People who are out all day want to see, hear and play with a cat or small dog at home. We sell online under our own brand and need a rolling pet camera robot, driven from a phone. It gives live video by day and in the dark, carries sound both ways, and puts a light dot on the floor for the pet to chase. Pets will knock it over, owners will carry it with a finger or two, and hair will get into whatever turns. It lives on hard floors and short carpet. Every unit travels by parcel with its battery inside, and a return costs more than we earn on a sale.

It charges from USB-C (opening 8.34 × 2.56 mm, 5 V) or from a separate floor dock that feeds 5 V, 2 A through two sprung contacts from below. It records to a microSD card (15 × 11 × 1 mm).

The maker has its own moulding shop, toolroom and assembly lines. It buys stampings, castings, turned and headed parts, extrusions, springs, rubber, foam, circuit boards and motors from regional suppliers.

| Need | Target or limit |
|---|---|
| Volume | 50,000 a year |
| Factory cost | US$42, for a US$119 price |
| Size, all over | within 160 × 160 × 160 mm |
| Mass | 700 g at most |
| Run time | 8 h at 4 W average |
| Speed | 0.25 m/s |
| Ramp; door strip | 10°; 3 mm |
| Camera | from level to at least 40° up |
| Knocked over, camera level | rights itself from any side |
| Carrying point | 50 N pull up, 150 N brief push down |
| Light dot | on the floor only; if a laser, class 1 to IEC 60825-1 |
| Battery transport | UN 38.3 |
| Parcel | works after a 1 m drop in its carton |

**Design reasoning**

## What the floor, the pet and the owner load it with

I size for the full 700 g, or 6.9 N.

- Ramp: 6.9 N × sin 10° = 1.2 N. On wheels of 19 mm radius that is 0.011 N m each.
- Energy: 4 W × 8 h = 32 Wh.
- Push on the handle: its crown lies 36 mm behind the axle, on a 52 mm wheelbase. The rear support takes 150 × 36/52 = 104 N and each wheel 23 N, or 25 N with the robot's weight.
- A hand on the lens: I allow 10 N against the tilt stop. With levers of 68.8 and 16.4 mm the stop feels 42 N.

## Choices that shape the robot

| Question | Taken | Rejected, and why |
|---|---|---|
| Form | ball on small wheels, weight low | Body hung between two 160 mm wheels: with its mass 20 mm under the axle it leans asin(80 × sin 10°/20) = 44° on the ramp, camera included |
| Third support | 20 mm ball castor | 10 mm ball: a 3 mm strip needs 6.1 N of push, and the tyres grip with 3.4 N at a friction of 0.8. The 20 mm ball needs 2.7 N |
| Panning | wheels run against each other | Turntable: one more motor, bearing and twisting cable, against the cost aim |
| Wheel motors | side by side, with spur gears | End to end: 2 × 29.5 = 59 mm, with 50 mm between the wheel slots |
| Window | visor that tilts with the camera | Fixed clear dome: it reflects the infrared lamps into the lens |
| Cells | two 21700 in parallel | One: 18.5 Wh / 4 W = 4.6 h |

## Rolling back onto its wheels

The ball is 143 mm across, its centre 66 mm above the floor. Battery and motors lie low, and three steel plates on the floor between the wheels add 3 × 20 g. I estimate the centre of mass 19.4 mm below the ball's centre. Rolling off a side cap needs about 18.5 mm, and off the window, over the lens bezel's rim, 18.7 mm. These margins are thin.

## Two motors between two wheels

The axle lies 18 mm ahead of the centre and the castor 34 mm behind it, so the robot stands on three points and no wheel lifts on an uneven floor. With the centre of mass about 20 mm behind the axle, the wheels carry 32/52 = 62 %.

Each N20 motor, 75:1, drives its axle through 22 and 28 teeth of module 0.6. The wheel gets 150 rpm and 0.02 N m rated, 0.08 N m stalled: 0.30 m/s, and nearly twice the ramp's torque. A wheel climbs a 3 mm strip at a friction of tan(acos 16/19) = 0.64.

The 2.95 mm steel axle runs in bronze bushes on both sides of the wheel. Under 25 N it sees 25 × 19.15 × 8.55 / 27.7 = 148 N mm, or 59 MPa. The bushes are shut between half bores of lower shell and chassis, so a wheel set is simply laid in. Cross ribs tie the chassis's wheel arches together past the gear openings.

## A head that nods without opening the ball

Visor, camera, lamps, microphone and laser tilt together on two 9 mm trunnions through the ball's centre. Even with all of the head's estimated 67 g at the visor's face, it needs 0.067 × 9.81 × 0.0688 = 0.045 N m. A 24BYJ48 stepper gives about 0.022 N m, too little directly; 18 teeth on a 54-tooth sector bring about 0.06 N m. It homes on a hard stop, which saves an encoder, and its gearbox's friction holds the head without current.

The laser points 10° down from 95 mm above the floor, so with the head level its dot lies 95/tan 10° = 540 mm ahead. Tilt takes it off the floor: at 8° the laser sits 103 mm up and points 2° down, so the dot would land 103/tan 2° = 2950 mm ahead and any nearer wall would catch it, as might anything around a robot that lies knocked over. So the controller must light it only with the head level and the inertial sensor showing the robot level, as nose up on a 10° ramp the laser would shine level past the ramp's top. It must also put the laser out when the camera sees the dot higher in the picture than on the floor, as it does on a wall within 540 mm. The model's electrics still allow it up to 8° of tilt.

A short flash on that wall remains, and a robot carried level can throw the dot on walls and people. These two miss the floor-only need; how the controller can tell them before it lights the laser has still to be worked out.

## Making the pieces at 50,000 a year

Moulds pay for themselves at this volume, and the cost aim favours ABS for housings, frames and clamps.

| Pieces | Material | Process | What it asks of the shape |
|---|---|---|---|
| Shells, handle, side caps, chassis, tilt frame, slider, clamps, pad backing, lens bezel | ABS | injection moulding | draft, thin even walls; ball parted at its seam |
| Visor, lamp lens, eye and status windows | PC | injection moulding | wider screw pilots in the visor |
| Camera carrier | PC-ABS | injection moulding | two slides for arms and trunnions |
| Hubs, pinions, bearing caps | acetal | injection moulding | teeth in one mould half |
| Axle gears | PA6 | injection moulding | the same |
| Tyres | TPE | injection moulding | stripped off the core |
| Axles | C10C steel | cold heading, knurled | collar upset from the wire |
| Ballast | DC01 steel | stamping, zinc | flat outline |
| Charging pads | C260 brass | stamping, nickel and gold | two bends |
| Heat spreader | 5052 aluminium | stamping, black anodised | fins bent up |
| Gaskets and pads | foam, rubber | die cutting | flat |
| Three boards | FR4 | machine placed | – |

Motors, castor, bushes, battery pack, lens, laser, speaker, switch, antenna and all 47 screws are bought. The pack comes with its protection board and thermistor.

## Wires through a moving head

The 2.6 mm harness runs through the hollow left trunnion, where it twists instead of bending. A slot on top lets it be laid in with its plugs on, and a fork on the frame keeps the twist off the plug. Leads plug into the boards; the dock wires are soldered to their pads.

## Building it, and getting hair out

Head, tilt unit and chassis core are built on the bench. Castor, pads, ballast and wheel sets go into the lower shell, then the core, screwed from below. Slider and side caps are set in, and the upper shell shuts them in with four screws. Two screws free the castor from outside. The wheels come out only with the ball opened and the core lifted out: fewer visible parts, slower service.

## Verdicts

| Target | Verdict |
|---|---|
| 50,000 a year | not shown: own pieces moulded, stamped, headed or die-cut, boards machine placed, but cycle and assembly times still to be worked out |
| Cost | not costed: parts, moulds and labour must be priced against US$42; panning on the wheels, brushed motors, no tilt encoder and ABS serve it |
| Size | met: about 143 × 143 × 146 mm, of 160 each way |
| Mass | met: 540 g nominal; the sum of the pieces is estimated at 594 g, of 700 g |
| Run time | met when new: 37 Wh / 4 W = 9.2 h; a pack aged below 32/37 = 86 % misses 8 h, so its supplier must state the fade |
| Speed | met: 0.30 m/s, for 0.25 |
| Ramp | torque met; grip to be tested, as it needs a friction of about 0.39 |
| Strip | to be tested; about 4 mm is the limit without a run-up |
| Camera tilt | met: 0 to 45°, of which 43° is to be used, for 40° |
| Righting | to be tested on first samples; margins under 1 mm, so weigh the pieces first and add ballast if the centre of mass lies too high |
| Handle loads | to be tested; at 25 N on a wheel I estimate 14 MPa in the chassis and 0.4 mm of lift at the outer bush; castor ears under 104 N of the push and front handle screw under 41 N of the pull still to be worked out; one finger fits the 18 mm opening |
| Light dot | class 1 module bought, the robot's own class to be measured, also with a failed laser supply; floor only missed, as a wall within 540 mm gets a short flash and a robot carried level throws the dot off the floor; level and picture checks to be tested in the controller |
| UN 38.3 | to be tested, by the pack's supplier |
| Parcel drop | to be tested, once the carton is designed; buttressed walls stop the battery on all sides |
| USB-C, card, dock | to be tested with common plugs and the dock |
| Video, night view, sound both ways | devices chosen; to be tested |
| Short carpet | 6 mm clearance; drag to be tested |

One trade-off I accept, then points still open:

- Knocked over with the head raised more than about 7°, the robot may lie on its window until the controller lowers the head.
- In the last degree or so of tilt a slit of about 1 mm opens at the window's sill. The controller must stop at 43°.
- Wheel wells and collars keep hair from the gears, but the drives are not sealed. A hair trial must show whether the axles need seals.
- The pin-outs of image sensor and video processor must be confirmed from their data sheets before the video board is released.

The model doesn't have these yet: the laser's level and picture checks, the 43° limit, a carton, a way to tell a near wall or a carried robot before the laser is lit, and confirmed pin-outs.

design.py (build123d, millimetres) builds the pieces and their assembly, and ends with product, the parts list, where each made piece names the folder of its shop programs. Its other words: bodies: what moves as one, the first standing still; joins: how the copies of a body hold; joints: a tree, each at 0 in the pose drawn; holds_by: the pair that keeps a setting, or hand, or load; stops: copies that meet at the end of a range; couples: gears, screws, belts and cables; rolls: how it runs on the floor; cables: drawn only; order: each copy with the way it comes from, and how far; show: about six seconds of the product at work; slack: loose by nature, but captive; along: threaded on before the wire is fixed; yearly: how many are made in a year; spec: the ratings, loads, sizes and flows of such a product; drives: what moves each axis; tools: tool points with their payload. Part 1 of 3:

FILE: design.py
"""Ball-shaped rolling pet camera robot: two driven wheels, a ball castor and a tilting camera head."""

from math import acos, copysign, cos, degrees, hypot, radians, sin, sqrt, tan

from build123d import *

# Housing and head pieces have their origin at the ball's centre; the lens looks along -y, and +x is the robot's left.

# Moulding
DRAFT = 1
DEEP_DRAFT = 0.6
WALL = 2
PLATE = 1.8  # plates inside
RIB = 1.6
LEAD_IN = 0.3
SOFT_CORNER = 1.5  # of die-cut pads
FOAM_SQUEEZED = 0.7  # what is left of its thickness when fitted
SLIP = 0.15  # clearance on each side between mouldings

# Thread-forming screws
SCREW_D, SCREW_L, LONG_SCREW_L, SCREW_PITCH = 2.2, 6.5, 9.5, 1
WASHER_HEAD_D, WASHER_HEAD_T = 8, 0.6
PILOT_D, CLEAR_D, BOSS_D, HEAD_ROOM_D = 1.7, 2.5, 5, 4.8
VISOR_PILOT_D = 1.9  # polycarbonate cracks round a tighter one
SHELL_SCREW_D, SHELL_SCREW_L = 2.6, 10
SHELL_PILOT_D, SHELL_CLEAR_D, SHELL_BOSS_D = 2, 2.9, 5.6

# Ball
BALL_R = 71.5
ROOM_R = BALL_R - WALL
TOP_WALL = 2.2  # the upper shell thickens toward the handle
CENTRE_HEIGHT = 66
FLAT_Z = -60
FLAT_BLEND = 4
FLOOR_Z = FLAT_Z + PLATE
RING_R, RING_STEP = 37, 0.5
SEAM_GAP = 0.3
LIP_R, LIP_T, LIP_H, LIP_FROM_Y = 70.45, 0.9, 1.8, 33
WINDOW_HALF, WINDOW_BEVEL = 26, 2.4
WINDOW_SILL = [(25.6, -4.5), (23.6, -9), (19.5, -12.2), (13, -14), (5, -14.7)]  # (x, z) of its lower edge
WINDOW_TOP_Y, WINDOW_TOP_CORNER, WINDOW_TOP_BEVEL, WINDOW_BEVEL_DEPTH = -27.5, 11, 1.8, 1.2
WELL_X, WELL_Y, WELL_D = 50.5, 38, 5.5
WELL_SEAT_Z, WELL_TOP_Z, WELL_TUBE_D = 13, 15, 8
SHELL_SCREWS = [(sx * WELL_X, sy * WELL_Y) for sx in (1, -1) for sy in (1, -1)]

# Side caps
CAP_R, CAP_EDGE_X, CAP_SEAT_X = 29.5, 66.5, 65.4
CAP_RIM_R, CAP_RIM_X, CAP_DOME_R = 24.5, 69.6, 21.3
CAP_NECK_R, CAP_NECK_X, CAP_BACK_X, CAP_KEY_W = 27, 63.7, 61.6, 3
CAP_SLOT_W, CAP_SLOTS = 1.2, [(5.5, 14.5), (8.5, 10.5)]  # distance from the middle, length
SPEAKER_D, SPEAKER_H, SPEAKER_MAGNET_D, SPEAKER_BACK_X = 28, 4.5, 14, 61.8
SPEAKER_GASKET_T, SPEAKER_GASKET_BORE, SPEAKER_SCREW_Y = 1.5, 21.6, 17.7

# Handle: side outline as (y, z)
HANDLE_W, HANDLE_CHAMFER = 17, 1.6
HANDLE_WALL, HANDLE_SPINE_T, HANDLE_RELIEF, HANDLE_PAD_H = 2, 1.2, 1.2, 20
HANDLE_NOSE, HANDLE_BROW, HANDLE_CROWN = (-29.5, 58), (-29.2, 69.2), (18, 80)
HANDLE_BACK, HANDLE_FOOT = (68, 71), (69, 18)
HANDLE_NOSE_R, HANDLE_BACK_R = 4.5, 14
HANDLE_ARCH, HANDLE_ARCH_R = [(14, 60), (16, 72.5), (59.5, 71.5), (60.3, 25)], 8.5  # 18 mm finger opening
HANDLE_SCREWS = [(8, 71.2), (62.8, 36.5)]  # y and the level of the head's seat

# Wheels and their drives
WHEEL_R, WHEEL_W, TRACK = 19, 10, 63
AXLE_Y, AXLE_Z = -18, WHEEL_R - CENTRE_HEIGHT
RIM_R, RIM_T, RIM_RIDGE_H, RIM_RIDGE_W, TYRE_STRETCH = 16.2, 1.4, 0.8, 4, 0.025
TYRE_EDGE_R, GROOVES, GROOVE_W, GROOVE_DEPTH, GROOVE_ANGLE = 1.2, 6, 1.4, 0.7, 44
SPOKES, SPOKE_T, SPOKE_TOP, HUB_D = 6, 1.2, 3, 6.4
SLOT_IN, SLOT_OUT, SLOT_NOSE_R, ARCH_R = 25, 38, 3.5, 21
WELL_SPAN = (AXLE_Y - ARCH_R - RIB, AXLE_Y + ARCH_R + RIB)  # over the front and rear walls of the wheel wells
WELL_THIN_Y, WELL_THIN_T, WELL_NOSE_R = -30, 1.1, 5.5  # ahead of this the inner wall and its corner give way to the visor's skirt
AXLE_D, AXLE_FROM, AXLE_TO, PRESS_FIT = 2.95, 10, 42.5, 0.08
COLLAR_D, COLLAR_FROM = 4.4, 22.8
COLLAR_TO = (TRACK - WHEEL_W) / 2
BUSH_BORE, BUSH_D, BUSH_L, BUSH_FLANGE_D, BUSH_FLANGE_T = 3, 6, 6, 9, 1.5  # ISO 2795 flanged bush
INNER_SADDLE, OUTER_SADDLE, SADDLE_W = (10.4, 14.3), (38.1, 42), 9
MODULE, BACKLASH, PRESSURE_ANGLE = 0.6, 0.12, 25
DRIVE_TEETH, AXLE_TEETH, GEAR_X, GEAR_W, GEAR_HUB_D, GEAR_HUB_L = 22, 28, 17.5, 5, 6, 1.3
MOTOR_ASIDE = 9
MOTOR_Z = AXLE_Z + sqrt((MODULE * (DRIVE_TEETH + AXLE_TEETH) / 2) ** 2 - MOTOR_ASIDE**2)
MOTOR_W, MOTOR_H, GEARBOX_L, MOTOR_CAN_L, ENCODER_L, ENCODER_SOCKET_H = 12, 10, 9, 15, 5.5, 4  # N20 gear motor
MOTOR_FACE_X, MOTOR_SHAFT_D, MOTOR_SHAFT_FLAT, MOTOR_SHAFT_L = 13, 3, 2.5, 10
MOTOR_TAIL_X = MOTOR_FACE_X - GEARBOX_L - MOTOR_CAN_L - ENCODER_L
MOTOR_TOP_Z = MOTOR_Z + MOTOR_H / 2

# Under the chassis
CASTOR_Y, CASTOR_BALL_D, CASTOR_D, CASTOR_H, CASTOR_COLLAR_Z = 34, 20, 26, 17, -49
CASTOR_Z = CASTOR_BALL_D / 2 - CENTRE_HEIGHT
CASTOR_SCREW_X, CASTOR_EAR_W, CASTOR_EAR_T, CASTOR_EAR_Z = 17, 6, 1.6, -57
CASTOR_SEAT_Z = CASTOR_EAR_Z + CASTOR_EAR_T
BALLAST_OUTLINE = [(9.5, -25.5), (9.5, -8.5), (22.5, -8.5), (22.5, 6.5)]  # on the floor between the wheels, to right the ball and for their grip
BALLAST_T, BALLAST_PLATES, BALLAST_CORNER, BALLAST_HOLE_D, BALLAST_SCREWS = 2.66, 3, 2, 5.5, [(14, -1), (-14, -1)]
BALLAST_TOP = FLOOR_Z + BALLAST_PLATES * BALLAST_T
BALLAST_BOSS_TOP = BALLAST_TOP - 0.5  # the screws' heads bear on the plates
PAD_X, PAD_Y = 23, 13  # a pad's sizes run inward from here; its face lies between the tracks of castor and wheel
PAD_T, PAD_W, PAD_FROM, PAD_RISER_X, PAD_TO, PAD_SCREW_X, PAD_TAB_Z, PAD_BEND_R = 0.46, 10, 1.5, 9.5, 21, 14, -53.5, 0.5
PAD_TOP = PAD_TAB_Z + PAD_T
PAD_WIRE_X, PAD_WIRE_D, PAD_PLUG_WINDOW = 19, 1.2, (11, 6)
BOTH_PADS = [Rot(0, 0, turn) * Pos(-PAD_X, 0) for turn in (180, 0)]
PAD_SCREWS = [(side * (PAD_X - PAD_SCREW_X), PAD_Y) for side in (1, -1)]
BASE_SCREWS, BASE_SEAT_Z = [(11.5, -29.5), (-11.5, -29.5), (28, 17), (-28, 17)], -57

# Chassis and battery
CHASSIS_TOP = MOTOR_Z - MOTOR_H / 2
CHASSIS_Z = CHASSIS_TOP - PLATE
CHASSIS_R, CHASSIS_FRONT_Y, CHASSIS_WINDOW_X, CHASSIS_WINDOW = 53.5, -35.5, 16, (14, 26, 3)
CROSS_RIB_T, CROSS_RIBS = 1.3, (-34.6, 3.8)  # under the floor, ahead of the gears and behind them
MOTOR_BAY_TOP, WIRE_NOTCH, WIRE_NOTCH_W = -33.5, (46, 20), 5
FOAM_T = 2
FOAM_GAP = FOAM_T * FOAM_SQUEEZED
CLAMP_W, CLAMP_SCREWS, MOTOR_FOAM = 20, [(4, AXLE_Y), (-4, AXLE_Y)], (14, 6)
CLAMP_Z = MOTOR_TOP_Z + FOAM_GAP
PACK_L, PACK_W, PACK_H, PACK_Y = 72, 43.5, 22, 22.75  # two 21700 cells in a sleeve
PACK_Z = CHASSIS_TOP + PACK_H / 2
PACK_FOAM = (56, 20)
PACK_STOP_FROM, PACK_STOP_TOP, BUTTRESS_T, BUTTRESS_L = 24, -26, 1.4, 4.5
FRONT_BUTTRESSES, REAR_BUTTRESSES, END_BUTTRESS_Y = (27, 34), (-16, 0, 8, 16), 28
FRAME_SCREWS, FRAME_POST_D, PACK_WALL_TOP = [(40, 12), (-40, 12), (-8, 48.5)], 5.6, -25

# Tilt frame and tilt drive
FRAME_Z = CHASSIS_TOP + PACK_H + FOAM_GAP
FRAME_TOP = FRAME_Z + PLATE
FRAME_OUTLINE = [(23, 1), (23, 9), (29.5, 9), (29.5, 7.5), (50, 7.5), (50, 11.5), (36, 30), (36, 46), (24, 60.5)]
UPRIGHT_IN, UPRIGHT_OUT, UPRIGHT_HALF, CAP_SCREW_Y = 30.5, 33, 19, 8.5
CAP_SCREWS = [(sx * UPRIGHT_OUT, sy * CAP_SCREW_Y) for sx in (1, -1) for sy in (1, -1)]
BEARING_CAP_T, BEARING_CAP_WALL = 5, 3.4  # for a hand that forces the head against its stop
BEARING_FOOT_D, SPIGOT_D, SPIGOT_H = 6, 3.8, 0.8
TRUNNION_D, TRUNNION_BORE, TRUNNION_END, TRUNNION_SLOT, THRUST_D = 9, 6, 35.5, 2.8, 11.6
HARNESS_D, FORK_X, FORK_Y, FORK_W, FORK_SLOT = 2.6, 46, 9.7, 6, 2.3
TILT_RANGE = 45
STOP_R, STOP_D, STOP_ANGLE = 17, 5, 15
SHOULDER_Z = -STOP_R * sin(radians(STOP_ANGLE)) - STOP_D / 2
TILT_TEETH, SECTOR_TEETH, TILT_PINION_W, TILT_FLANGE_T, TILT_MESH_ANGLE = 18, 54, 5.8, 2, 55
TILT_CENTRES = MODULE * (TILT_TEETH + SECTOR_TEETH) / 2 + SLIP  # the head sinks by the play of its trunnions
TILT_SHAFT = (-TILT_CENTRES * cos(radians(TILT_MESH_ANGLE)), -TILT_CENTRES * sin(radians(TILT_MESH_ANGLE)))
STEPPER_D, STEPPER_L, STEPPER_OFFSET, STEPPER_EARS, STEPPER_EAR_T, STEPPER_EAR_HOLE_D = 24, 19, 7, 31, 0.8, 3  # 24BYJ48
STEPPER_SHAFT_D, STEPPER_FLATS, STEPPER_SHAFT_L, STEPPER_FLATS_L, STEPPER_FACE_X = 5, 3, 10, 6, -36.2
STEPPER_BUSH_D, STEPPER_BUSH_L, STEPPER_RING_T, PINION_ROOM_D = 8, 1.5, 1.8, MODULE * (TILT_TEETH + 4)
STEPPER_COVER, STEPPER_COVER_BACK = (12, 6, 14), 8.5  # over its terminals
STEPPER_SCREWS = [(TILT_SHAFT[0] + side * STEPPER_EARS / 2, TILT_SHAFT[1] + STEPPER_OFFSET) for side in (1, -1)]

# Main board; its ports are placed by their angle from the middle of the back
BOARD_T, BOARD_TOP, BOARD_R = 1.6, -3.6, 68.6
BOARD_Z = BOARD_TOP - BOARD_T
BOARD_OUTLINE = [(50, 22), (50, 30), (43, 33)]
BOARD_SCREWS = [(31, 40), (-31, 40), (23, 55), (-23, 55)]
PORTS = {"card": (-11, 12.4), "usb": (9, 10), "switch": (20, 7.5), "status": (-23.5, 8), "left eye": (-32, 7.2), "right eye": (32, 7.2)}  # angle, width
PORT_RADII = {"card": 60.8, "usb": 62.6, "switch": 66, "status": 66, "left eye": 65.5, "right eye": 65.5}  # of the parts behind them
PORT_SILL_Z, DRIVER_HOLE_D = BOARD_TOP - 0.2, 5.5
CARD_TAB_R, CARD_TAB_W, CARD_TAB_ROOM = 69.9, 17.2, 0.45  # the board reaches into the wall, so that a nail reaches the card
CARD_GUIDE = [(68.6, -1.6), (70.1, -1.6), (71.1, SEAM_GAP), (71.1, 2.5), (69, 14), (68.3, 14)]  # (radius, z) of the tongue over the card holder
RESET_ASIDE, RESET_HOLE_D, RESET_Z = -1.9, 1.6, BOARD_TOP + 0.7
SWITCH_W, SWITCH_SPAN, SWITCH_H, SWITCH_TRAVEL, KNOB_W, KNOB_TIP = 6.7, (-1, 1.6), 1.5, 1.5, 1.3, 3.15  # PCM12 slide switch
SLIDER_W, SLIDER_NECK_W, SLIDER_H, SLIDER_FLANGE_T, SLIDER_GRIP_W, SLIDER_GRIP_H = 10, 5, 3.6, 1.2, 1.6, 0.7
SH_HEIGHT, PH_HEIGHT, XH_HEIGHT, PH_OFFSET, SH_MOUTH, SH_MOUTH_HEIGHT = 4.3, 6.6, 7, 1.8, 2.6, 1.5  # JST sockets
MAIN_SOCKETS = {"head": (24, 26), "dock": (41, 27), "speaker": (38, 48), "left motor": (-6, 26), "right motor": (6, 26), "battery": (-22, 27), "stepper": (-42, 26)}

# Visor; a depth is the distance ahead of the ball's centre
VISOR_R, VISOR_T = 68.8, 1.8
VISOR_HALF, VISOR_TOP_ANGLE, VISOR_SKIRT_ANGLE = 29.5, 70, 57.6
SKIRT_CORNER = [(31, -41.5), (25.2, -49.7), (23.2, -51.8), (23, -60), (31, -60)]  # covers the window's corner at full tilt
SKIRT_GAP = 0.6  # round the corner of the wheel well
SKIRT_Z = FLOOR_Z + 1  # its tip stays off the shell's floor
BEZEL_D, BEZEL_FRONT, GLASS_D, GLASS_T = 14, 68.8, 11.8, 0.7  # the ball rolls off its face over the bezel's rim
BEZEL_BORE, BEZEL_SEAT, GLASS_SEAT, LEDGE_BACK, LEDGE_BORE = 10.8, 66.2, 67.6, 65, 11
EYE_X, EYE_D = 15.5, 10
EYE_FLANGE_D, EYE_FLANGE_T, EYE_WALL = 12.6, 1.2, 1
LAMP_LENS_RIM, LAMP_LENS_FRONT, LAMP_DOME_D, DOME_FRONT = 65.9, 67.2, 7.8, 69.3
MIC_Z, MIC_HOLE_D = 13.5, 1.2
MIC_D, MIC_FRONT, MIC_LIP = 6, 65.4, 1.5
LASER_Z, LASER_HOLE_D = 29, 5
LASER_D, LASER_L, LASER_FRONT, LASER_SOCKET_BACK = 6, 10.5, 58.5, 52.5
LASER_DIP = 10  # with the head level the dot lies on the floor 0.54 m ahead
LASER_NOSE = Pos(0, -LASER_FRONT, LASER_Z) * Rot(90 + LASER_DIP, 0, 0)

# Inside the head
HEAD_BOARD_T, HEAD_BOARD_R = 1.2, (4, 1.5)  # corner radii of lamp and video board
LAMP_DEPTH, LAMP_W, LAMP_H, LAMP_MID_Z, LAMP_HOLE_D = 58.5, 48, 36, 1.5, 15
LAMP_SCREWS = [(11.5, 13), (-11.5, -12)]
LAMP_SOCKET = (-2, -13)
CARRIER_DEPTH, CARRIER_HALF_H, CARRIER_HOLE_D, CARRIER_NOTCH = 51, 28.5, 16.5, (17, 21.5)
CARRIER_BACK = CARRIER_DEPTH - PLATE
CARRIER_SCREWS = [(sx * 13, sz * 24) for sx in (1, -1) for sz in (1, -1)]
ARM_IN, ARM_OUT, ARM_ROOT_H, ARM_HUB_R = 25.7, 28.7, 25, 11.5
VIDEO_DEPTH, VIDEO_SIZE, VIDEO_HOLES, VIDEO_HOLE_D = 44, 38, 34, 2.4
VIDEO_BACK = VIDEO_DEPTH - HEAD_BOARD_T
VIDEO_SCREWS = [(sx * VIDEO_HOLES / 2, sz * VIDEO_HOLES / 2) for sx in (1, -1) for sz in (1, -1)]
VIDEO_SOCKETS = {"harness": (5, 15), "laser": (-7.5, 15.5), "lamp": (-2, -15.5), "filter": (-4, -14), "antenna": (10.5, -14.5)}
LENS_SCREW_X, LENS_SHOULDER, LENS_FRONT, LENS_HEAD_D, LENS_NOSE_D = 11, 63.6, 67.1, 14, 10.4  # M12 x 0.5 lens
LENS_HOLDER_W, LENS_HOLDER_H, LENS_GASKET_D, LENS_GASKET_BORE = 17, 4.8, 17, 10.6
PROCESSOR_W, PROCESSOR_H, THERMAL_PAD_T, THERMAL_GAP = 10, 0.9, 1.5, 1.2
SPREADER_DEPTH = VIDEO_BACK - PROCESSOR_H - THERMAL_GAP
SPREADER_L, SPREADER_W, SPREADER_H, SPREADER_T, SPREADER_SCREW_X = 50, 18, 24, 0.91, 22
ANTENNA_L, ANTENNA_W, ANTENNA_T, ANTENNA_ANGLE = 24, 12, 0.3, 48  # stuck inside the visor, clear of metal
ANTENNA_R = VISOR_R - VISOR_T - ANTENNA_T

BASE = (Align.CENTER, Align.CENTER, Align.MIN)


# ---------------------------------------------------------------- features


def leg(radius, *others):
    """The remaining coordinate of a point on a sphere."""
    return sqrt(radius**2 - sum(v**2 for v in others))


def mirrored(half):
    """An outline from its +x half."""
    return half + [(-x, y) for x, y in reversed(half)]


class Boss(BasePartObject):
    """A drafted boss or core pin from the level root to the level tip, d across at its tip."""

    def __init__(self, d, root, tip, draft=DRAFT, mode=Mode.ADD):
        height = abs(tip - root)
        foot = Plane((0, 0, root), x_dir=(1, 0, 0), z_dir=(0, 0, tip - root))
        super().__init__(Solid.make_cone(d / 2 + height * tan(radians(draft)), d / 2, height, foot), mode=mode)


class Rib(BasePartObject):
    """A drafted rib or pocket from the level root to the level tip, spanning xs and ys at its tip."""

    def __init__(self, xs, ys, root, tip, draft=DRAFT, corner=0, mode=Mode.ADD):
        height, middle = abs(tip - root), (sum(xs) / 2, sum(ys) / 2)
        grow = height * tan(radians(draft))
        width, length = abs(xs[1] - xs[0]) + 2 * grow, abs(ys[1] - ys[0]) + 2 * grow
        with BuildPart() as rib:
            foot = Plane((*middle, root), x_dir=(1, 0, 0), z_dir=(0, 0, tip - root))
            if corner:
                with BuildSketch(foot):
                    RectangleRounded(width, length, corner + grow)
                extrude(amount=height, taper=draft)
            else:
                with Locations(foot.location * Rot(90, 0, 0)):
                    Wedge(width, height, length, grow, grow, width - grow, length - grow, align=(Align.CENTER, Align.MIN, Align.CENTER))
        super().__init__(rib.part, mode=mode)


class Bore(BasePartObject):
    """A cored hole from the level mouth to the level floor, with a lead-in at its mouth."""

    def __init__(self, d, mouth, floor, lead_in=LEAD_IN, draft=0):
        r, way = d / 2, copysign(lead_in, floor - mouth)
        taper = (abs(floor - mouth) - lead_in) * tan(radians(draft))
        with BuildPart() as pin:
            with BuildSketch(Plane.XZ):
                Polygon((0, mouth), (r + lead_in, mouth), (r, mouth + way), (r - taper, floor), (0, floor), align=None)
            revolve(axis=Axis.Z)
        super().__init__(pin.part, mode=Mode.SUBTRACT)


class Pilot(Bore):
    """A drafted hole for a thread-forming screw."""

    def __init__(self, mouth, floor, d=PILOT_D):
        super().__init__(d + 0.05, mouth, floor, draft=DEEP_DRAFT)


class Saddle(BasePartObject):
    """A bore along x that is split at its axis, with a lead-in along both edges."""

    def __init__(self, d, xs, y, z):
        reach = d / 2 + LEAD_IN
        with BuildPart() as bore:
            with BuildSketch(Plane.YZ.offset(min(xs))):
                with Locations((y, z)):
                    Circle(d / 2)
                    Polygon((reach, 0), (0, reach), (-reach, 0), (0, -reach), align=None)
            extrude(amount=abs(xs[1] - xs[0]))
        super().__init__(bore.part, mode=Mode.SUBTRACT)


class Teeth(BaseSketchObject):
    """The outline of an involute spur gear, with a tooth on its x axis."""

    def __init__(self, teeth, rotation=0, mode=Mode.ADD):
        pitch = MODULE * teeth / 2
        base, tip, root = pitch * cos(radians(PRESSURE_ANGLE)), pitch + MODULE, pitch - 1.25 * MODULE
        involute = lambda r: degrees(tan(acos(min(base / r, 1))) - acos(min(base / r, 1)))
        half = lambda r: 90 / teeth - degrees(BACKLASH / 4 / pitch) + involute(pitch) - involute(r)
        point = lambda r, angle: (r * cos(radians(angle)), r * sin(radians(angle)))
        with BuildSketch() as wheel:
            with BuildLine():
                for middle in (k * 360 / teeth for k in range(teeth)):
                    rise, fall = ([point(r, middle + side * half(r)) for r in (root, pitch, tip)] for side in (-1, 1))
                    ThreePointArc(*rise)
                    ThreePointArc(rise[2], point(tip, middle), fall[2])
                    ThreePointArc(*fall[::-1])
                    ThreePointArc(fall[0], point(root, middle + 180 / teeth), point(root, middle + 360 / teeth - half(root)))
            make_face()
        super().__init__(wheel.sketch, rotation=rotation, mode=mode)


def drive_side(side):
    """The two wheel drives are alike, half a turn apart about the middle of the axle line."""
    return Pos(0, AXLE_Y) * Rot(0, 0, 90 - 90 * side)


BOTH_DRIVES = [drive_side(1), drive_side(-1)]


def well_block(side, xs, ys, root, tip, nose, draft=DEEP_DRAFT, corner=0):
    """A drafted block along a wheel. Its front inner corner, the nose, is rounded to give way to the visor's skirt."""
    with BuildPart() as block:
        Rib([side * x for x in xs], ys, root, tip, draft, corner)
        Rib((side * xs[0], side * BALL_R), (ys[0], BALL_R), root, tip, draft, nose, Mode.INTERSECT)
    return block.part


# ---------------------------------------------------------------- shells


def ball_outside(half):
    """The lower (-1) or upper (1) half of the ball, with its stepped rings and its flat underside."""
    ring_x = leg(BALL_R, RING_R)
    with BuildPart() as ball:
        with BuildSketch(Plane.YZ) as section:
            Circle(BALL_R)
            Polygon((0, 0), (-2 * BALL_R, 0), (-2 * BALL_R, FLAT_Z if half < 0 else 2 * BALL_R), (0, FLAT_Z if half < 0 else 2 * BALL_R), align=None, mode=Mode.INTERSECT)
            if half < 0:
                fillet(section.vertices().group_by(Axis.Y)[0].sort_by(Axis.X)[0], FLAT_BLEND)
        revolve(axis=Axis.Z)
        with BuildSketch(Plane.XY.rotated((90 - 90 * half, 0, 0))):
            Polygon(*mirrored([(CAP_EDGE_X, 0), (CAP_EDGE_X, CAP_R), (ring_x + RING_STEP, RING_R)]), align=None)
        revolve(axis=Axis.X, revolution_arc=180)
    return ball.part


def ball_room(half, radius=ROOM_R, floor=FLOOR_Z):
    """A sphere inside the lower (-1) or upper (1) shell; the lower one has a level floor."""
    with BuildPart() as room:
        Sphere(radius, rotation=(0, 90 * half, 0))
        if half < 0:
            split(bisect_by=Plane.XY.offset(floor))
    return room.part


def ball_wall(half):
    """Half of the hollow ball, with a flange round each side opening for the cap's groove."""
    seat = [(BALL_R + 1, CAP_R), (CAP_SEAT_X, CAP_R), (CAP_SEAT_X - 0.2, CAP_NECK_R), (CAP_NECK_X, CAP_NECK_R), (CAP_BACK_X - 1.2, CAP_NECK_R + 6)]
    with BuildPart() as wall:
        add(ball_outside(half))
        with Locations((0, 0, WALL - TOP_WALL if half > 0 else 0)):
            add(ball_room(half), mode=Mode.SUBTRACT)
        with BuildSketch(Plane.XY.rotated((-90 * half, 0, 0))):
            Polygon((CAP_BACK_X - 1.2, 0), (BALL_R + 1, 0), *seat, align=None)
            mirror(about=Plane.YZ)
        revolve(axis=Axis.X, mode=Mode.SUBTRACT)
    return wall.part


def window_edge(radius, wider, bevel):
    """The lower edge of the window as it lies on a sphere; the bevel lowers it, and fades out toward the seam."""
    fade = [0, 0, 0.4, 0.8, 1, 1, 1]
    side = [(x + wider + 0.45 * bevel * k * (x / WINDOW_HALF) ** 2, z - bevel * k * sqrt(1 - (x / WINDOW_HALF) ** 4)) for (x, z), k in zip([(WINDOW_HALF, 4), (WINDOW_HALF, 0), *WINDOW_SILL], fade)]
    return Wire([Edge.make_spline([Vector(x, -leg(radius, x, z), z) for x, z in mirrored(side)])])


def window_brow(radius, wider, bevel=0):
    """The upper edge of the window as it lies on a sphere; the bevel widens it, and fades out toward the seam."""
    corner_x, corner_y, corner = WINDOW_HALF - 0.3 - WINDOW_TOP_CORNER, WINDOW_TOP_Y - WINDOW_TOP_CORNER, WINDOW_TOP_CORNER + wider + bevel
    side = [(WINDOW_HALF + 0.3 - z * tan(radians(DEEP_DRAFT)) + wider + bevel * fade, z) for z, fade in ((-3, 0.25), (10, 0.45), (22, 0.65), (34, 0.85), (45, 0.95))]
    top = [(corner_x + corner * cos(radians(angle)), corner_y + corner * sin(radians(angle))) for angle in range(0, 91, 30)] + [(corner_x / 3, corner_y + corner)]
    half = [(x, -leg(radius, x, z), z) for x, z in side] + [(x, y, leg(radius, x, y)) for x, y in top]
    return Wire([Edge.make_spline(half + [(-x, y, z) for x, y, z in reversed(half)])])


def shell_webs(root, tip):
    """Webs that tie the four screw tubes to the wall."""
    with BuildPart() as webs:
        for x, y in SHELL_SCREWS:
            with Locations(Rot(0, 0, Vector(1, 0).get_signed_angle(Vector(x, y), Vector(0, 0, 1)))):
                Rib((hypot(x, y), BALL_R), (-0.6, 0.6), root, tip, DEEP_DRAFT)
    return webs.part


def screw_wells():
    """The wells that the screws enter from below."""
    with BuildPart() as wells:
        with Locations(*SHELL_SCREWS):
            Boss(WELL_D, FLAT_Z, WELL_SEAT_Z, DEEP_DRAFT)
        with Locations(*BASE_SCREWS):
            Boss(HEAD_ROOM_D, FLAT_Z - 1, BASE_SEAT_Z)
    return wells.part


def castor_pocket(wall=0):
    """The room for the castor's cup and ears, open from below; or with a wall the collar round it"""
    mouth, play = FLAT_Z + 0.5 if wall else FLAT_Z - 1, 2 * (SLIP + wall)
    with BuildPart(Plane((0, CASTOR_Y, 0))) as pocket:
        Boss(CASTOR_D + play, mouth, CASTOR_COLLAR_Z if wall else CASTOR_COLLAR_Z + 1, DEEP_DRAFT)
        with BuildSketch(Plane((0, CASTOR_Y, mouth))):
            SlotCenterToCenter(2 * CASTOR_SCREW_X, CASTOR_EAR_W + play + 0.2)
        extrude(amount=CASTOR_SEAT_Z + wall - mouth, taper=DRAFT)
        if wall:
            with Locations((CASTOR_SCREW_X, 0), (-CASTOR_SCREW_X, 0)):
                Boss(BOSS_D, mouth, CASTOR_EAR_Z + SCREW_L + 2)
    return pocket.part


def make_lower_shell():
    with BuildPart() as shell:
        # Screw tubes
        with Locations(*SHELL_SCREWS):
            Boss(WELL_TUBE_D, FLAT_Z, WELL_TOP_Z, DEEP_DRAFT)
        add(shell_webs(FLAT_Z, -1))
        # Wheel wells and the saddles of the axle bushes
        for side in (1, -1):
            Rib((side * (SLOT_IN - RIB), side * (SLOT_OUT + RIB)), (WELL_THIN_Y, WELL_SPAN[1]), FLAT_Z, AXLE_Z)
            add(well_block(side, (SLOT_IN - WELL_THIN_T, SLOT_OUT + RIB), WELL_SPAN, FLAT_Z, AXLE_Z, WELL_NOSE_R))
        with Locations(*BOTH_DRIVES):
            Rib(INNER_SADDLE, (-SADDLE_W / 2, SADDLE_W / 2), FLAT_Z, AXLE_Z, DEEP_DRAFT)
            Rib(OUTER_SADDLE, (-SADDLE_W / 2, SADDLE_W / 2), FLAT_Z, AXLE_Z, DEEP_DRAFT)
        # Castor collar, and bosses for chassis, ballast and charging pads
        add(castor_pocket(RIB))
        bosses = [(BALLAST_SCREWS, BALLAST_BOSS_TOP), (PAD_SCREWS, PAD_TAB_Z)]
        for places, top in bosses:
            with Locations(*places):
                Boss(BOSS_D, FLAT_Z, top)
        with Locations(*BASE_SCREWS):
            Boss(HEAD_ROOM_D + 2 * RIB, FLAT_Z, BASE_SEAT_Z + RIB + 1)
        add(ball_room(-1, BALL_R - WALL / 2, FLAT_Z + PLATE / 2), mode=Mode.INTERSECT)

        with BuildPart(mode=Mode.PRIVATE) as bowl:
            add(ball_wall(-1))
            with BuildSketch():
                Circle(LIP_R)
                Circle(LIP_R - LIP_T, mode=Mode.SUBTRACT)
                Rectangle(2 * BALL_R, 2 * LIP_FROM_Y, mode=Mode.SUBTRACT)
                with Locations((0, -BALL_R)):
                    Rectangle(2 * WINDOW_HALF + 4, BALL_R, mode=Mode.SUBTRACT)
            extrude(amount=LIP_H)
            # Window, with a bevel that fades out toward the seam
            edges = [window_edge(ROOM_R - 1, 0, -0.2), window_edge(ROOM_R + 0.5, 0.1, 0), window_edge(BALL_R + 0.75, 0.35, 1.5 * WINDOW_BEVEL)]
            split(bisect_by=Shell.make_loft(edges, ruled=True), keep=Keep.BOTH)
        add(bowl.solids().sort_by(SortBy.VOLUME)[-1])

        # Wheel slots and bush seats
        for side in (1, -1):
            add(well_block(side, (SLOT_IN, SLOT_OUT - 0.1), (AXLE_Y - ARCH_R, AXLE_Y + ARCH_R), CHASSIS_TOP, FLAT_Z - 1, SLOT_NOSE_R, corner=1), mode=Mode.SUBTRACT)
            Saddle(BUSH_D, (side * (INNER_SADDLE[0] - 1), side * (INNER_SADDLE[1] + 1)), AXLE_Y, AXLE_Z)
            Saddle(BUSH_D, (side * (OUTER_SADDLE[0] - 1), side * (OUTER_SADDLE[1] + 1)), AXLE_Y, AXLE_Z)
            Saddle(COLLAR_D + 0.8, (side * (SLOT_IN - RIB - 1), side * (SLOT_IN + 1)), AXLE_Y, AXLE_Z)
        # Castor pocket and the windows of the charging pads
        add(castor_pocket(), mode=Mode.SUBTRACT)
        with Locations((CASTOR_SCREW_X, CASTOR_Y), (-CASTOR_SCREW_X, CASTOR_Y)):
            Pilot(CASTOR_SEAT_Z, CASTOR_EAR_Z + SCREW_L + 0.7)
        with Locations(*[Pos(0, PAD_Y) * pad for pad in BOTH_PADS]):
            Rib((PAD_FROM - 0.3, PAD_RISER_X + PAD_T + 0.3), (-PAD_W / 2 - 0.3, PAD_W / 2 + 0.3), FLOOR_Z + 1, FLAT_Z - 1, mode=Mode.SUBTRACT)
        # Screw holes
        add(screw_wells(), mode=Mode.SUBTRACT)
        with Locations(*SHELL_SCREWS):
            Bore(SHELL_CLEAR_D, WELL_SEAT_Z, WELL_TOP_Z)
        with Locations(*BASE_SCREWS):
            Bore(CLEAR_D, BASE_SEAT_Z, BASE_SEAT_Z + RIB)
            Bore(BOSS_D + 2 * SLIP, BASE_SEAT_Z + RIB + 1, BASE_SEAT_Z + RIB)
        for places, top in bosses:
            with Locations(*places):
                Pilot(top, FLAT_Z + 1.3)
        # Notches for the ports, the board's tab and the keys of the side caps
        for angle, width in PORTS.values():
            with Locations(Rot(0, 0, angle)):
                Rib((-width / 2, width / 2), (ROOM_R - 2, BALL_R + 1), LIP_H + 1, PORT_SILL_Z, mode=Mode.SUBTRACT)
        with BuildPart(mode=Mode.SUBTRACT):
            half = CARD_TAB_W / 2 + CARD_TAB_ROOM
            Boss(2 * (CARD_TAB_R + CARD_TAB_ROOM), 0, BOARD_Z - CARD_TAB_ROOM)
            Boss(2 * BALL_R, LIP_H + 1, 0)
            with Locations(Rot(0, 0, PORTS["card"][0])):
                Rib((-half, half), (ROOM_R - 2, BALL_R + 1), LIP_H + 1, BOARD_Z - 1, mode=Mode.INTERSECT)
        for side in (1, -1):
            Rib((side * CAP_BACK_X, side * (CAP_SEAT_X + 0.5)), (-CAP_KEY_W / 2 - SLIP, CAP_KEY_W / 2 + SLIP), 2 - CAP_NECK_R, 0.5 - CAP_R, mode=Mode.SUBTRACT)
    return shell.part


def port_window(port):
    """The pane that closes a port's notch, with z downward from the seam"""
    half, height = PORTS[port][1] / 2 - 0.05, -PORT_SILL_Z
    with BuildPart() as window:
        with BuildSketch():
            Circle(leg(BALL_R, height))
            Circle(ROOM_R + 0.1, mode=Mode.SUBTRACT)
        extrude(amount=height, taper=DRAFT)
        Rib((0.1 - half, half - 0.1), (ROOM_R - 2, BALL_R + 1), -0.5, height + 0.5, mode=Mode.INTERSECT)
    return window.part


def make_eye_window():
    """Lies in front of a dock receiver"""
    return port_window("left eye")


def make_status_window():
    """Glows with the status and charge lamps, and has the pinhole of the reset button"""
    with BuildPart() as window:
        add(port_window("status"))
        with BuildSketch(Plane.XZ):
            SlotCenterPoint((-RESET_ASIDE, -PORT_SILL_Z), (-RESET_ASIDE, -RESET_Z), RESET_HOLE_D)
        extrude(amount=-BALL_R, mode=Mode.SUBTRACT)
    return window.part


def make_switch_slider():
    """Straddles the wall in the switch's notch; its fork takes the switch's knob"""
    inside, outside = ROOM_R - 0.5, BALL_R + SLIP
    with BuildPart() as slider:
        for width, span in ((SLIDER_W, (inside - SLIDER_FLANGE_T, inside)), (SLIDER_NECK_W, (inside - 0.5, outside + 0.5)), (SLIDER_W, (outside, outside + SLIDER_FLANGE_T)),
                            (SLIDER_GRIP_W, (outside + 0.1, outside + SLIDER_FLANGE_T + SLIDER_GRIP_H))):
            Rib((-width / 2, width / 2), span, 0, SLIDER_H, DEEP_DRAFT)
        fillet(slider.edges().filter_by(lambda e: e.center().Y > outside + SLIDER_FLANGE_T / 2 and 0.1 < e.center().Z < SLIDER_H - 0.1), LEAD_IN)
        Rib((-KNOB_W / 2 - 0.02, KNOB_W / 2 + 0.02), (PORT_RADII["switch"], PORT_RADII["switch"] + KNOB_TIP + 0.3), 0, SLIDER_H, DEEP_DRAFT, mode=Mode.SUBTRACT)
    return slider.part


def handle_pads(play=0):
    """Raised pads on the upper shell, which let the heads of the handle's screws sink clear of the visor."""
    with BuildPart() as pads:
        for y, seat in HANDLE_SCREWS:
            with Locations((0, y)):
                Boss(HEAD_ROOM_D + 2 * (RIB + play), seat - HANDLE_PAD_H, seat + RIB + play)
    return pads.part


def make_upper_shell():
    with BuildPart() as shell:
        # Screw bosses
        with Locations(*SHELL_SCREWS):
            Boss(SHELL_BOSS_D, CAP_R + 8, WELL_TOP_Z)
        add(shell_webs(CAP_R + 8, WELL_TOP_Z + 1))
        add(ball_room(1, BALL_R - WALL / 2), mode=Mode.INTERSECT)
        with BuildPart(mode=Mode.PRIVATE) as dome:
            add(handle_pads())
            add(ball_room(1, BALL_R - WALL / 2), mode=Mode.SUBTRACT)
            add(ball_wall(1))
            split(bisect_by=Plane.XY.offset(SEAM_GAP))
            # Rebate for the lower shell's lip
            with BuildSketch():
                Circle(LIP_R + 0.1)
                Rectangle(2 * BALL_R, 2 * LIP_FROM_Y - 1, mode=Mode.SUBTRACT)
                with Locations((0, -BALL_R)):
                    Rectangle(2 * WINDOW_HALF + 3, BALL_R, mode=Mode.SUBTRACT)
            extrude(amount=LIP_H, mode=Mode.SUBTRACT)
            # Window, with its bevel
            Rib((0.4 - WINDOW_HALF, WINDOW_HALF - 0.4), (-BALL_R - 20, WINDOW_TOP_Y), -1, BALL_R, DEEP_DRAFT, WINDOW_TOP_CORNER, Mode.SUBTRACT)
            edges = [window_brow(BALL_R - WINDOW_BEVEL_DEPTH, -0.3), window_brow(BALL_R + 0.3, 0, 1.3 * WINDOW_TOP_BEVEL)]
            split(bisect_by=Shell.make_loft(edges, ruled=True), keep=Keep.BOTH)
        add(dome.solids().sort_by(SortBy.VOLUME)[-1])
        # A tongue shuts the card's notch above the holder, and leads the card in
        with BuildPart():
            angle, width = PORTS["card"]
            with BuildSketch(Plane.YZ.rotated((0, 0, angle))):
                Polygon(*CARD_GUIDE, align=None)
            extrude(amount=width, both=True)
            with Locations(Rot(0, 0, angle)):
                Rib((2 * SLIP - width / 2, width / 2 - 2 * SLIP), (BOARD_R - 1, BALL_R), CARD_GUIDE[-1][1] + 1, PORT_SILL_Z, DEEP_DRAFT, mode=Mode.INTERSECT)
        with Locations(*SHELL_SCREWS):
            Pilot(WELL_TOP_Z, WELL_TOP_Z + 11, SHELL_PILOT_D)
        for y, seat in HANDLE_SCREWS:
            with Locations((0, y)):
                Boss(HEAD_ROOM_D, seat - HANDLE_PAD_H, seat, mode=Mode.SUBTRACT)
                Bore(CLEAR_D, seat, seat + RIB)
    return shell.part


def make_side_cap():
    dome_x = leg(BALL_R, CAP_DOME_R)
    edge_r, neck_r, bore_r = CAP_R - SLIP, CAP_NECK_R - SLIP, CAP_NECK_R - SLIP - RIB
    seat_x = SPEAKER_BACK_X + SPEAKER_H + SPEAKER_GASKET_T * FOAM_SQUEEZED
    with BuildPart(Plane.YZ) as cap:
        # Speaker seat and the bosses of its clamp
        Boss(SPEAKER_D + 2 * RIB, BALL_R, SPEAKER_BACK_X + 2)
        with Locations((SPEAKER_SCREW_Y, 0), (-SPEAKER_SCREW_Y, 0)):
            Boss(BOSS_D, BALL_R, SPEAKER_BACK_X)
            Pilot(SPEAKER_BACK_X, SPEAKER_BACK_X + 5.6)
        Bore(SPEAKER_D + 2 * SLIP, SPEAKER_BACK_X + 2, seat_x)
        Boss(SPEAKER_GASKET_BORE, seat_x, BALL_R, mode=Mode.SUBTRACT)
        Sphere(BALL_R - WALL / 2, rotation=(0, 90, 0), mode=Mode.INTERSECT)
        # Dome, rim, and the groove that the shells close into
        with BuildSketch(Plane.XZ) as section:
            with BuildLine():
                RadiusArc((BALL_R, 0), (dome_x, CAP_DOME_R), -BALL_R)
                Polyline((dome_x, CAP_DOME_R), (CAP_RIM_X + 0.3, CAP_RIM_R - 0.4), (CAP_EDGE_X + 0.1, edge_r), (CAP_SEAT_X + 0.1, edge_r), (CAP_SEAT_X - 0.1, neck_r),
                         (CAP_NECK_X - SLIP, neck_r), (CAP_BACK_X + 1.1, edge_r - 0.4), (CAP_BACK_X, edge_r - 0.4), (CAP_BACK_X, bore_r),
                         (CAP_RIM_X - 2.4, bore_r - 0.8), (CAP_RIM_X - 2.4, CAP_RIM_R - 1), (leg(ROOM_R, CAP_DOME_R), CAP_DOME_R))
                RadiusArc((leg(ROOM_R, CAP_DOME_R), CAP_DOME_R), (ROOM_R, 0), ROOM_R)
                Line((ROOM_R, 0), (BALL_R, 0))
            make_face()
            fillet(section.vertices().sort_by_distance((CAP_RIM_X, CAP_RIM_R, 0))[0], 0.9)
        revolve(axis=Axis.X)
        # Key in the groove
        with BuildSketch(Plane.YZ.offset(CAP_BACK_X + 0.8)):
            with Locations((0, -CAP_NECK_R - 0.6)):
                Rectangle(CAP_KEY_W, 2.4)
        extrude(amount=CAP_SEAT_X - CAP_BACK_X - 0.5)
        # Sound slots
        with BuildSketch(Plane.YZ.offset(seat_x)):
            for y, length in CAP_SLOTS:
                with Locations((y, 0), (-y, 0)):
                    SlotOverall(length, CAP_SLOT_W, rotation=90)
        extrude(amount=BALL_R - seat_x, mode=Mode.SUBTRACT)
    return cap.part


def handle_body(inset=0):
    """The handle's outside, or with an inset the room in it."""
    with BuildPart() as body:
        with BuildSketch(Plane.YZ) as side:
            with BuildLine():
                Polyline(HANDLE_BACK, HANDLE_FOOT, (HANDLE_NOSE[0] - 0.3, HANDLE_FOOT[1]), HANDLE_BROW)
                ThreePointArc(HANDLE_BROW, HANDLE_CROWN, HANDLE_BACK)
            make_face()
            fillet(side.vertices().sort_by_distance((*HANDLE_BROW, 0))[0], HANDLE_NOSE_R)
            fillet(side.vertices().sort_by_distance((*HANDLE_BACK, 0))[0], HANDLE_BACK_R)
            if inset:
                offset(amount=-inset)
        extrude(amount=HANDLE_W, both=True)
        Rib((inset - HANDLE_W / 2, HANDLE_W / 2 - inset), (-BALL_R, BALL_R), HANDLE_FOOT[1] + 4, HANDLE_CROWN[1] + 1, DEEP_DRAFT, mode=Mode.INTERSECT)
        if not inset:
            flanks = body.faces().sort_by(Axis.X)
            chamfer([e for flank in (flanks[0], flanks[-1]) for e in flank.edges().sort_by(Axis.Z)[1:]], HANDLE_CHAMFER)
    return body.part


def make_handle():
    (front, _), (rear, rear_seat) = HANDLE_SCREWS
    with BuildPart() as handle:
        # Screw bosses
        for y, seat in HANDLE_SCREWS:
            with Locations((0, y)):
                Boss(BOSS_D, HANDLE_CROWN[1], seat + RIB, DEEP_DRAFT)
        add(handle_body(HANDLE_WALL / 2), mode=Mode.INTERSECT)
        with BuildPart() as wall:
            add(handle_body())
            with BuildPart(mode=Mode.SUBTRACT) as hollow:
                add(handle_body(HANDLE_WALL))
                # Spine between the bosses
                Rib((0.3 - HANDLE_SPINE_T / 2, HANDLE_SPINE_T / 2 - 0.3), (front + 2, rear - 2), HANDLE_CROWN[1], rear_seat + RIB, DEEP_DRAFT, mode=Mode.SUBTRACT)
            # It bears on the ball behind its top, and spares the window's free edge; its nose reaches down into the window
            with BuildPart(mode=Mode.SUBTRACT) as ball:
                with Locations((0, 0, 0), (0, -HANDLE_RELIEF, 0)):
                    add(ball_room(1, BALL_R))
                split(bisect_by=Plane.XZ.offset(-WINDOW_TOP_Y + 0.3), keep=Keep.BOTTOM)
                add(ball_room(1, ROOM_R + 0.2))
            add(handle_pads(SLIP), mode=Mode.SUBTRACT)
            with BuildSketch(Plane.YZ) as arch:
                Polygon(*HANDLE_ARCH, align=None)
                fillet(arch.vertices().sort_by_distance((*HANDLE_ARCH[2], 0))[0], HANDLE_ARCH_R)
                fillet(arch.vertices().sort_by_distance((*HANDLE_ARCH[1], 0))[0], 5)
            extrude(amount=HANDLE_W, both=True, mode=Mode.SUBTRACT)
        for (y, seat), depth in zip(HANDLE_SCREWS, (5.5, 15)):
            with Locations((0, y)):
                Pilot(seat + RIB, seat + RIB + depth)
    return handle.part


# ---------------------------------------------------------------- wheels


def make_tyre():
    """Drawn with its bore as moulded and its tread as stretched on the hub"""
    bore = RIM_R * (1 - TYRE_STRETCH)
    with BuildPart() as tyre:
        with BuildSketch(Plane.XZ) as section:
            with Locations(((WHEEL_R + bore) / 2, 0)):
                Rectangle(WHEEL_R - bore, WHEEL_W)
            fillet(section.vertices().group_by(Axis.X)[-1], TYRE_EDGE_R)
        revolve(axis=Axis.Z)
        add(rim_ridge(bore), mode=Mode.SUBTRACT)
        with BuildSketch():
            with PolarLocations(WHEEL_R, GROOVES):
                SlotOverall(2 * GROOVE_DEPTH + 0.2, GROOVE_W)
        extrude(amount=WHEEL_W, both=True, mode=Mode.SUBTRACT)
    return tyre.part


def rim_ridge(radius):
    """The ridge round the hub that keeps the tyre on; its gaps key the tyre against turning"""
    with BuildPart() as ridge:
        with BuildSketch(Plane.XZ):
            Polygon((radius - 0.5, -RIM_RIDGE_W / 2 - 0.5), (radius + RIM_RIDGE_H, -RIM_RIDGE_W / 4), (radius + RIM_RIDGE_H, RIM_RIDGE_W / 4), (radius - 0.5, RIM_RIDGE_W / 2 + 0.5), align=None)
        revolve(axis=Axis.Z)
        with PolarLocations(radius, GROOVES):
            Box(RIM_RIDGE_W, RIM_RIDGE_W, WHEEL_W, mode=Mode.SUBTRACT)
    return ridge.part

def make_wheel_hub():
    half = WHEEL_W / 2
    web = RIB - half
    with BuildPart() as hub:
        Cylinder(RIM_R, WHEEL_W)
        chamfer(hub.edges().filter_by(GeomType.CIRCLE), LEAD_IN)
        add(rim_ridge(RIM_R))
        Boss(2 * (RIM_R - RIM_T) - 0.3, half, web, mode=Mode.SUBTRACT)
        with PolarLocations(0, SPOKES, 180 / SPOKES):
            Rib((HUB_D / 2 - 1, RIM_R - RIM_T / 2), (-SPOKE_T / 2, SPOKE_T / 2), web, SPOKE_TOP)
        Boss(HUB_D, web, half - 0.2)
        Bore(AXLE_D - PRESS_FIT, -half, half)
    return hub.part


# ---------------------------------------------------------------- head


def laser_rise(depth):
    """How far the laser's axis lies above its nose at this depth."""
    return (LASER_FRONT - depth) * tan(radians(LASER_DIP))


def laser_socket():
    """Its roof aims the laser downward; its floor lies along the mould's pull, and the carrier props the laser's tail"""
    rise = laser_rise(LASER_SOCKET_BACK)
    with BuildPart() as socket:
        with BuildSketch(Plane.XZ.offset(LASER_SOCKET_BACK)):
            with Locations((0, LASER_Z + rise / 2)):
                SlotCenterToCenter(rise, LASER_D + 0.25, rotation=90)
        with BuildSketch(Plane(LASER_NOSE)):
            SlotCenterToCenter(0.05, LASER_D + 0.05, rotation=90)
        loft(ruled=True)
    return socket.part


def make_visor():
    inner = VISOR_R - VISOR_T
    eyes = [(EYE_X, 0), (-EYE_X, 0)]
    with BuildPart(Plane.XZ) as visor:
        # Collars, sockets and bosses
        Boss(LENS_GASKET_D, VISOR_R, LEDGE_BACK)
        with Locations(*eyes):
            Boss(EYE_FLANGE_D, VISOR_R, LAMP_DEPTH + EYE_FLANGE_T)
        with Locations((0, MIC_Z)):
            Boss(MIC_D + 2.6, VISOR_R, MIC_FRONT - 2.8)
        with Locations((0, LASER_Z + laser_rise(LASER_SOCKET_BACK) / 2)):
            Boss(LASER_D + 3.8, VISOR_R, LASER_SOCKET_BACK)
        with Locations(*LAMP_SCREWS):
            Boss(BOSS_D, VISOR_R, LAMP_DEPTH)
        with Locations(*CARRIER_SCREWS):
            Boss(BOSS_D, VISOR_R, CARRIER_DEPTH)
        Sphere(VISOR_R - VISOR_T / 2, rotation=(0, 90, 0), mode=Mode.INTERSECT)
        # A band of the sphere, with a skirt that keeps the window covered as it tilts up
        rim = [(x, leg(radius, x)) for x, radius in ((VISOR_HALF, VISOR_R), (VISOR_HALF - 0.1, inner))]
        with BuildSketch(Plane.XY.rotated((180 - VISOR_TOP_ANGLE, 0, 0))):
            with BuildLine():
                for (x, y), radius in zip(rim, (VISOR_R, inner)):
                    ThreePointArc((-x, y), (0, radius), (x, y))
                Line(*rim)
                Line(*[(-x, y) for x, y in rim])
            make_face()
        revolve(axis=Axis.X, revolution_arc=VISOR_TOP_ANGLE + VISOR_SKIRT_ANGLE)
        with BuildSketch(Plane.XZ.offset(25)):
            Polygon(*SKIRT_CORNER, align=None)
            mirror(about=Plane.YZ)
        extrude(amount=30, mode=Mode.SUBTRACT)
        # The skirt's corners are relieved from behind, round the wheel wells
        with BuildSketch(Plane.XY.offset(FLAT_Z)):
            with Locations((SLOT_IN - WELL_THIN_T - SKIRT_GAP, WELL_SPAN[0] - SKIRT_GAP)):
                RectangleRounded(ARCH_R, ARCH_R, WELL_NOSE_R + SKIRT_GAP, align=Align.MIN)
            mirror(about=Plane.YZ)
        extrude(amount=CHASSIS_TOP - FLAT_Z, mode=Mode.SUBTRACT)
        split(bisect_by=Plane((0, -leg(VISOR_R, SKIRT_Z), SKIRT_Z), z_dir=(0, -tan(radians(3 * DRAFT)), 1)))
        # Openings for lens, lamp, motion sensor, microphone and laser; the bezel bears on a ledge, so that a push on it spares the lens
        Boss(BEZEL_D + SLIP, BALL_R, BEZEL_SEAT, mode=Mode.SUBTRACT)
        Bore(LEDGE_BORE, LEDGE_BACK, BEZEL_SEAT)
        with Locations(*eyes):
            Boss(EYE_D - 0.1, LAMP_DEPTH, BALL_R, DEEP_DRAFT, Mode.SUBTRACT)
        with Locations((0, MIC_Z)):
            Bore(MIC_D, MIC_FRONT - 2.8, MIC_FRONT)
            Bore(MIC_HOLE_D, MIC_FRONT, BALL_R)
        add(laser_socket().moved(Plane.XZ.location.inverse()), mode=Mode.SUBTRACT)
        with Locations((0, LASER_Z)):
            Boss(LASER_HOLE_D - 0.2, LASER_FRONT - 1, BALL_R, DEEP_DRAFT, Mode.SUBTRACT)
        with Locations(*LAMP_SCREWS):
            Pilot(LAMP_DEPTH, LAMP_DEPTH + 6.6, VISOR_PILOT_D)
        with Locations(*CARRIER_SCREWS):
            Pilot(CARRIER_DEPTH, CARRIER_DEPTH + 10.4, VISOR_PILOT_D)
    return visor.part


def make_lens_bezel():
    front = BEZEL_FRONT - BEZEL_SEAT
    with BuildPart() as bezel:
        Cylinder(BEZEL_D / 2 - 0.05, front, align=BASE)
        chamfer(bezel.edges().filter_by(GeomType.CIRCLE), 0.2)
        Bore(BEZEL_BORE, 0, front)
        Bore(GLASS_D + 0.15, front, GLASS_SEAT - BEZEL_SEAT, 0.4)
    return bezel.part


def make_lamp_lens():
    rim, front = LAMP_LENS_RIM - LAMP_DEPTH, LAMP_LENS_FRONT - LAMP_DEPTH
    radius = EYE_D / 2 - 0.1
    with BuildPart() as lens:
        with BuildSketch(Plane.XZ):
            with BuildLine():
                Polyline((0, front), (0, 0), (EYE_FLANGE_D / 2, 0), (EYE_FLANGE_D / 2, EYE_FLANGE_T), (radius + 0.07, EYE_FLANGE_T), (radius, rim), (LAMP_DOME_D / 2, rim))
                TangentArc((0, front), (LAMP_DOME_D / 2, rim), tangent=(1, 0))
            make_face()
        revolve(axis=Axis.Z)
        Boss(2 * (radius - EYE_WALL) - 0.2, 0, rim - EYE_WALL + 0.2, mode=Mode.SUBTRACT)
    return lens.part


def between_arms():
    """The drafted room between the carrier's arms."""
    with BuildPart(Plane.XZ) as room:
        Rib((-ARM_IN, ARM_IN), (-BALL_R, BALL_R), -BALL_R, CARRIER_BACK, DEEP_DRAFT)
    return room.part


def make_camera_carrier():
    stops = [(-STOP_R * cos(radians(STOP_ANGLE)), -STOP_R * sin(radians(STOP_ANGLE))), (STOP_R * cos(radians(TILT_RANGE - STOP_ANGLE)), STOP_R * sin(radians(TILT_RANGE - STOP_ANGLE)))]
    pitch, mesh = 360 / SECTOR_TEETH, 180 + TILT_MESH_ANGLE
    with BuildPart(Plane.XZ) as carrier:
        # Arms: the left one has a tail for the upper stop, the right one the gear sector
        for side in (1, -1):
            with BuildSketch(Plane.YZ):
                Polygon((-CARRIER_DEPTH, -ARM_ROOT_H / 2), (0, -ARM_HUB_R + 0.1), (0, ARM_HUB_R - 0.1), (-CARRIER_DEPTH, ARM_ROOT_H / 2), align=None)
                Circle(ARM_HUB_R)
                if side > 0:
                    SlotCenterPoint((stops[1][0] / 2, stops[1][1] / 2), stops[1], STOP_D + 4)
                else:
                    with BuildSketch(mode=Mode.PRIVATE) as sector:
                        Teeth(SECTOR_TEETH, rotation=mesh)
                        Polygon((0, 0), *[Vector(2 * TILT_CENTRES, 0).rotate(Axis.Z, mesh + k * pitch) for k in (-2.5, 3, 8.5)], align=None, mode=Mode.INTERSECT)
                    add(sector.sketch)
            extrude(amount=side * ARM_OUT)
        add(between_arms().moved(Plane.XZ.location.inverse()), mode=Mode.SUBTRACT)
        # Plate, with a saddle for the laser and a notch for the lamp lead
        with BuildSketch(Plane.XZ.offset(CARRIER_BACK)):
            Polygon(*mirrored([(19, -CARRIER_HALF_H), (ARM_IN, -ARM_ROOT_H / 2), (ARM_IN, ARM_ROOT_H / 2), (19, CARRIER_HALF_H)]), align=None)
            with Locations((0, LASER_Z + laser_rise(CARRIER_DEPTH))):
                Circle(LASER_D / 2 + 0.1, mode=Mode.SUBTRACT)
            with Locations((0, -CARRIER_HALF_H)):
                RectangleRounded(CARRIER_NOTCH[0], 2 * (CARRIER_HALF_H - CARRIER_NOTCH[1]), 2, mode=Mode.SUBTRACT)
        extrude(amount=PLATE)
        Bore(CARRIER_HOLE_D, CARRIER_BACK, CARRIER_DEPTH)
        for places, top in ((VIDEO_SCREWS, VIDEO_DEPTH), ([(SPREADER_SCREW_X, 0), (-SPREADER_SCREW_X, 0)], SPREADER_DEPTH)):
            with Locations(*places):
                Boss(BOSS_D, CARRIER_BACK, top)
                Pilot(top, CARRIER_DEPTH)
        with Locations(*CARRIER_SCREWS):
            Bore(CLEAR_D, CARRIER_BACK, CARRIER_DEPTH)
        # Hollow trunnions, greased; the left one is slotted, to lay the harness in
        with BuildSketch(Plane.XZ) as section:
            Polygon((ARM_OUT, 0), (TRUNNION_END, 0), (TRUNNION_END, TRUNNION_D / 2 - 0.4), (TRUNNION_END - LEAD_IN, TRUNNION_D / 2 - 0.06),
                    (UPRIGHT_IN - 0.2, TRUNNION_D / 2), (UPRIGHT_IN - 0.2, THRUST_D / 2), (ARM_OUT, THRUST_D / 2), align=None)
            mirror(about=Plane.YZ)
        revolve(axis=Axis.X)
        with BuildPart(Plane.YZ, mode=Mode.SUBTRACT):
            for side in (1, -1):
                Boss(TRUNNION_BORE, side * TRUNNION_END, side * ARM_IN, DEEP_DRAFT)
            Rib((-TRUNNION_SLOT / 2, TRUNNION_SLOT / 2), (0, ARM_HUB_R + 1), TRUNNION_END, ARM_IN, DEEP_DRAFT)
        with BuildPart(Plane.YZ):
            with Locations(*stops):
                Boss(STOP_D - 0.1, ARM_OUT, UPRIGHT_OUT, DEEP_DRAFT)
    return carrier.part


def make_heat_spreader():
    half = SPREADER_W / 2
    with BuildPart() as spreader:
        with BuildSketch(Plane.YZ) as section:
            Polygon(*mirrored([(half, 0), (half, SPREADER_H), (half - SPREADER_T, SPREADER_H), (half - SPREADER_T, SPREADER_T)]), align=None)
            fillet(section.vertices().group_by(Axis.Y)[1], SPREADER_T)
            fillet(section.vertices().group_by(Axis.Y)[0], 2 * SPREADER_T)
        extrude(amount=SPREADER_L / 2, both=True)
        with Locations((SPREADER_SCREW_X, 0), (-SPREADER_SCREW_X, 0)):
            Hole(CLEAR_D / 2)
    return spreader.part


def make_thermal_pad():
    with BuildPart() as pad:
        with BuildSketch():
            RectangleRounded(PROCESSOR_W, PROCESSOR_W, SOFT_CORNER)
        extrude(amount=THERMAL_PAD_T)
    return pad.part


def make_lens_gasket():
    with BuildPart() as ring:
        with BuildSketch():
            Circle(LENS_GASKET_D / 2)
            Circle(LENS_GASKET_BORE / 2, mode=Mode.SUBTRACT)
        extrude(amount=FOAM_T)
    return ring.part


def make_lamp_board():
    with BuildPart() as board:
        with BuildSketch():
            with Locations((0, LAMP_MID_Z)):
                RectangleRounded(LAMP_W, LAMP_H, HEAD_BOARD_R[0])
            Circle(LAMP_HOLE_D / 2, mode=Mode.SUBTRACT)
            with Locations(*LAMP_SCREWS):
                Circle(CLEAR_D / 2, mode=Mode.SUBTRACT)
        extrude(amount=HEAD_BOARD_T)
    return board.part


def make_video_board():
    with BuildPart() as board:
        with BuildSketch():
            RectangleRounded(VIDEO_SIZE, VIDEO_SIZE, HEAD_BOARD_R[1])
            with Locations(*VIDEO_SCREWS, (LENS_SCREW_X, 0), (-LENS_SCREW_X, 0)):
                Circle(VIDEO_HOLE_D / 2, mode=Mode.SUBTRACT)
        extrude(amount=HEAD_BOARD_T)
    return board.part
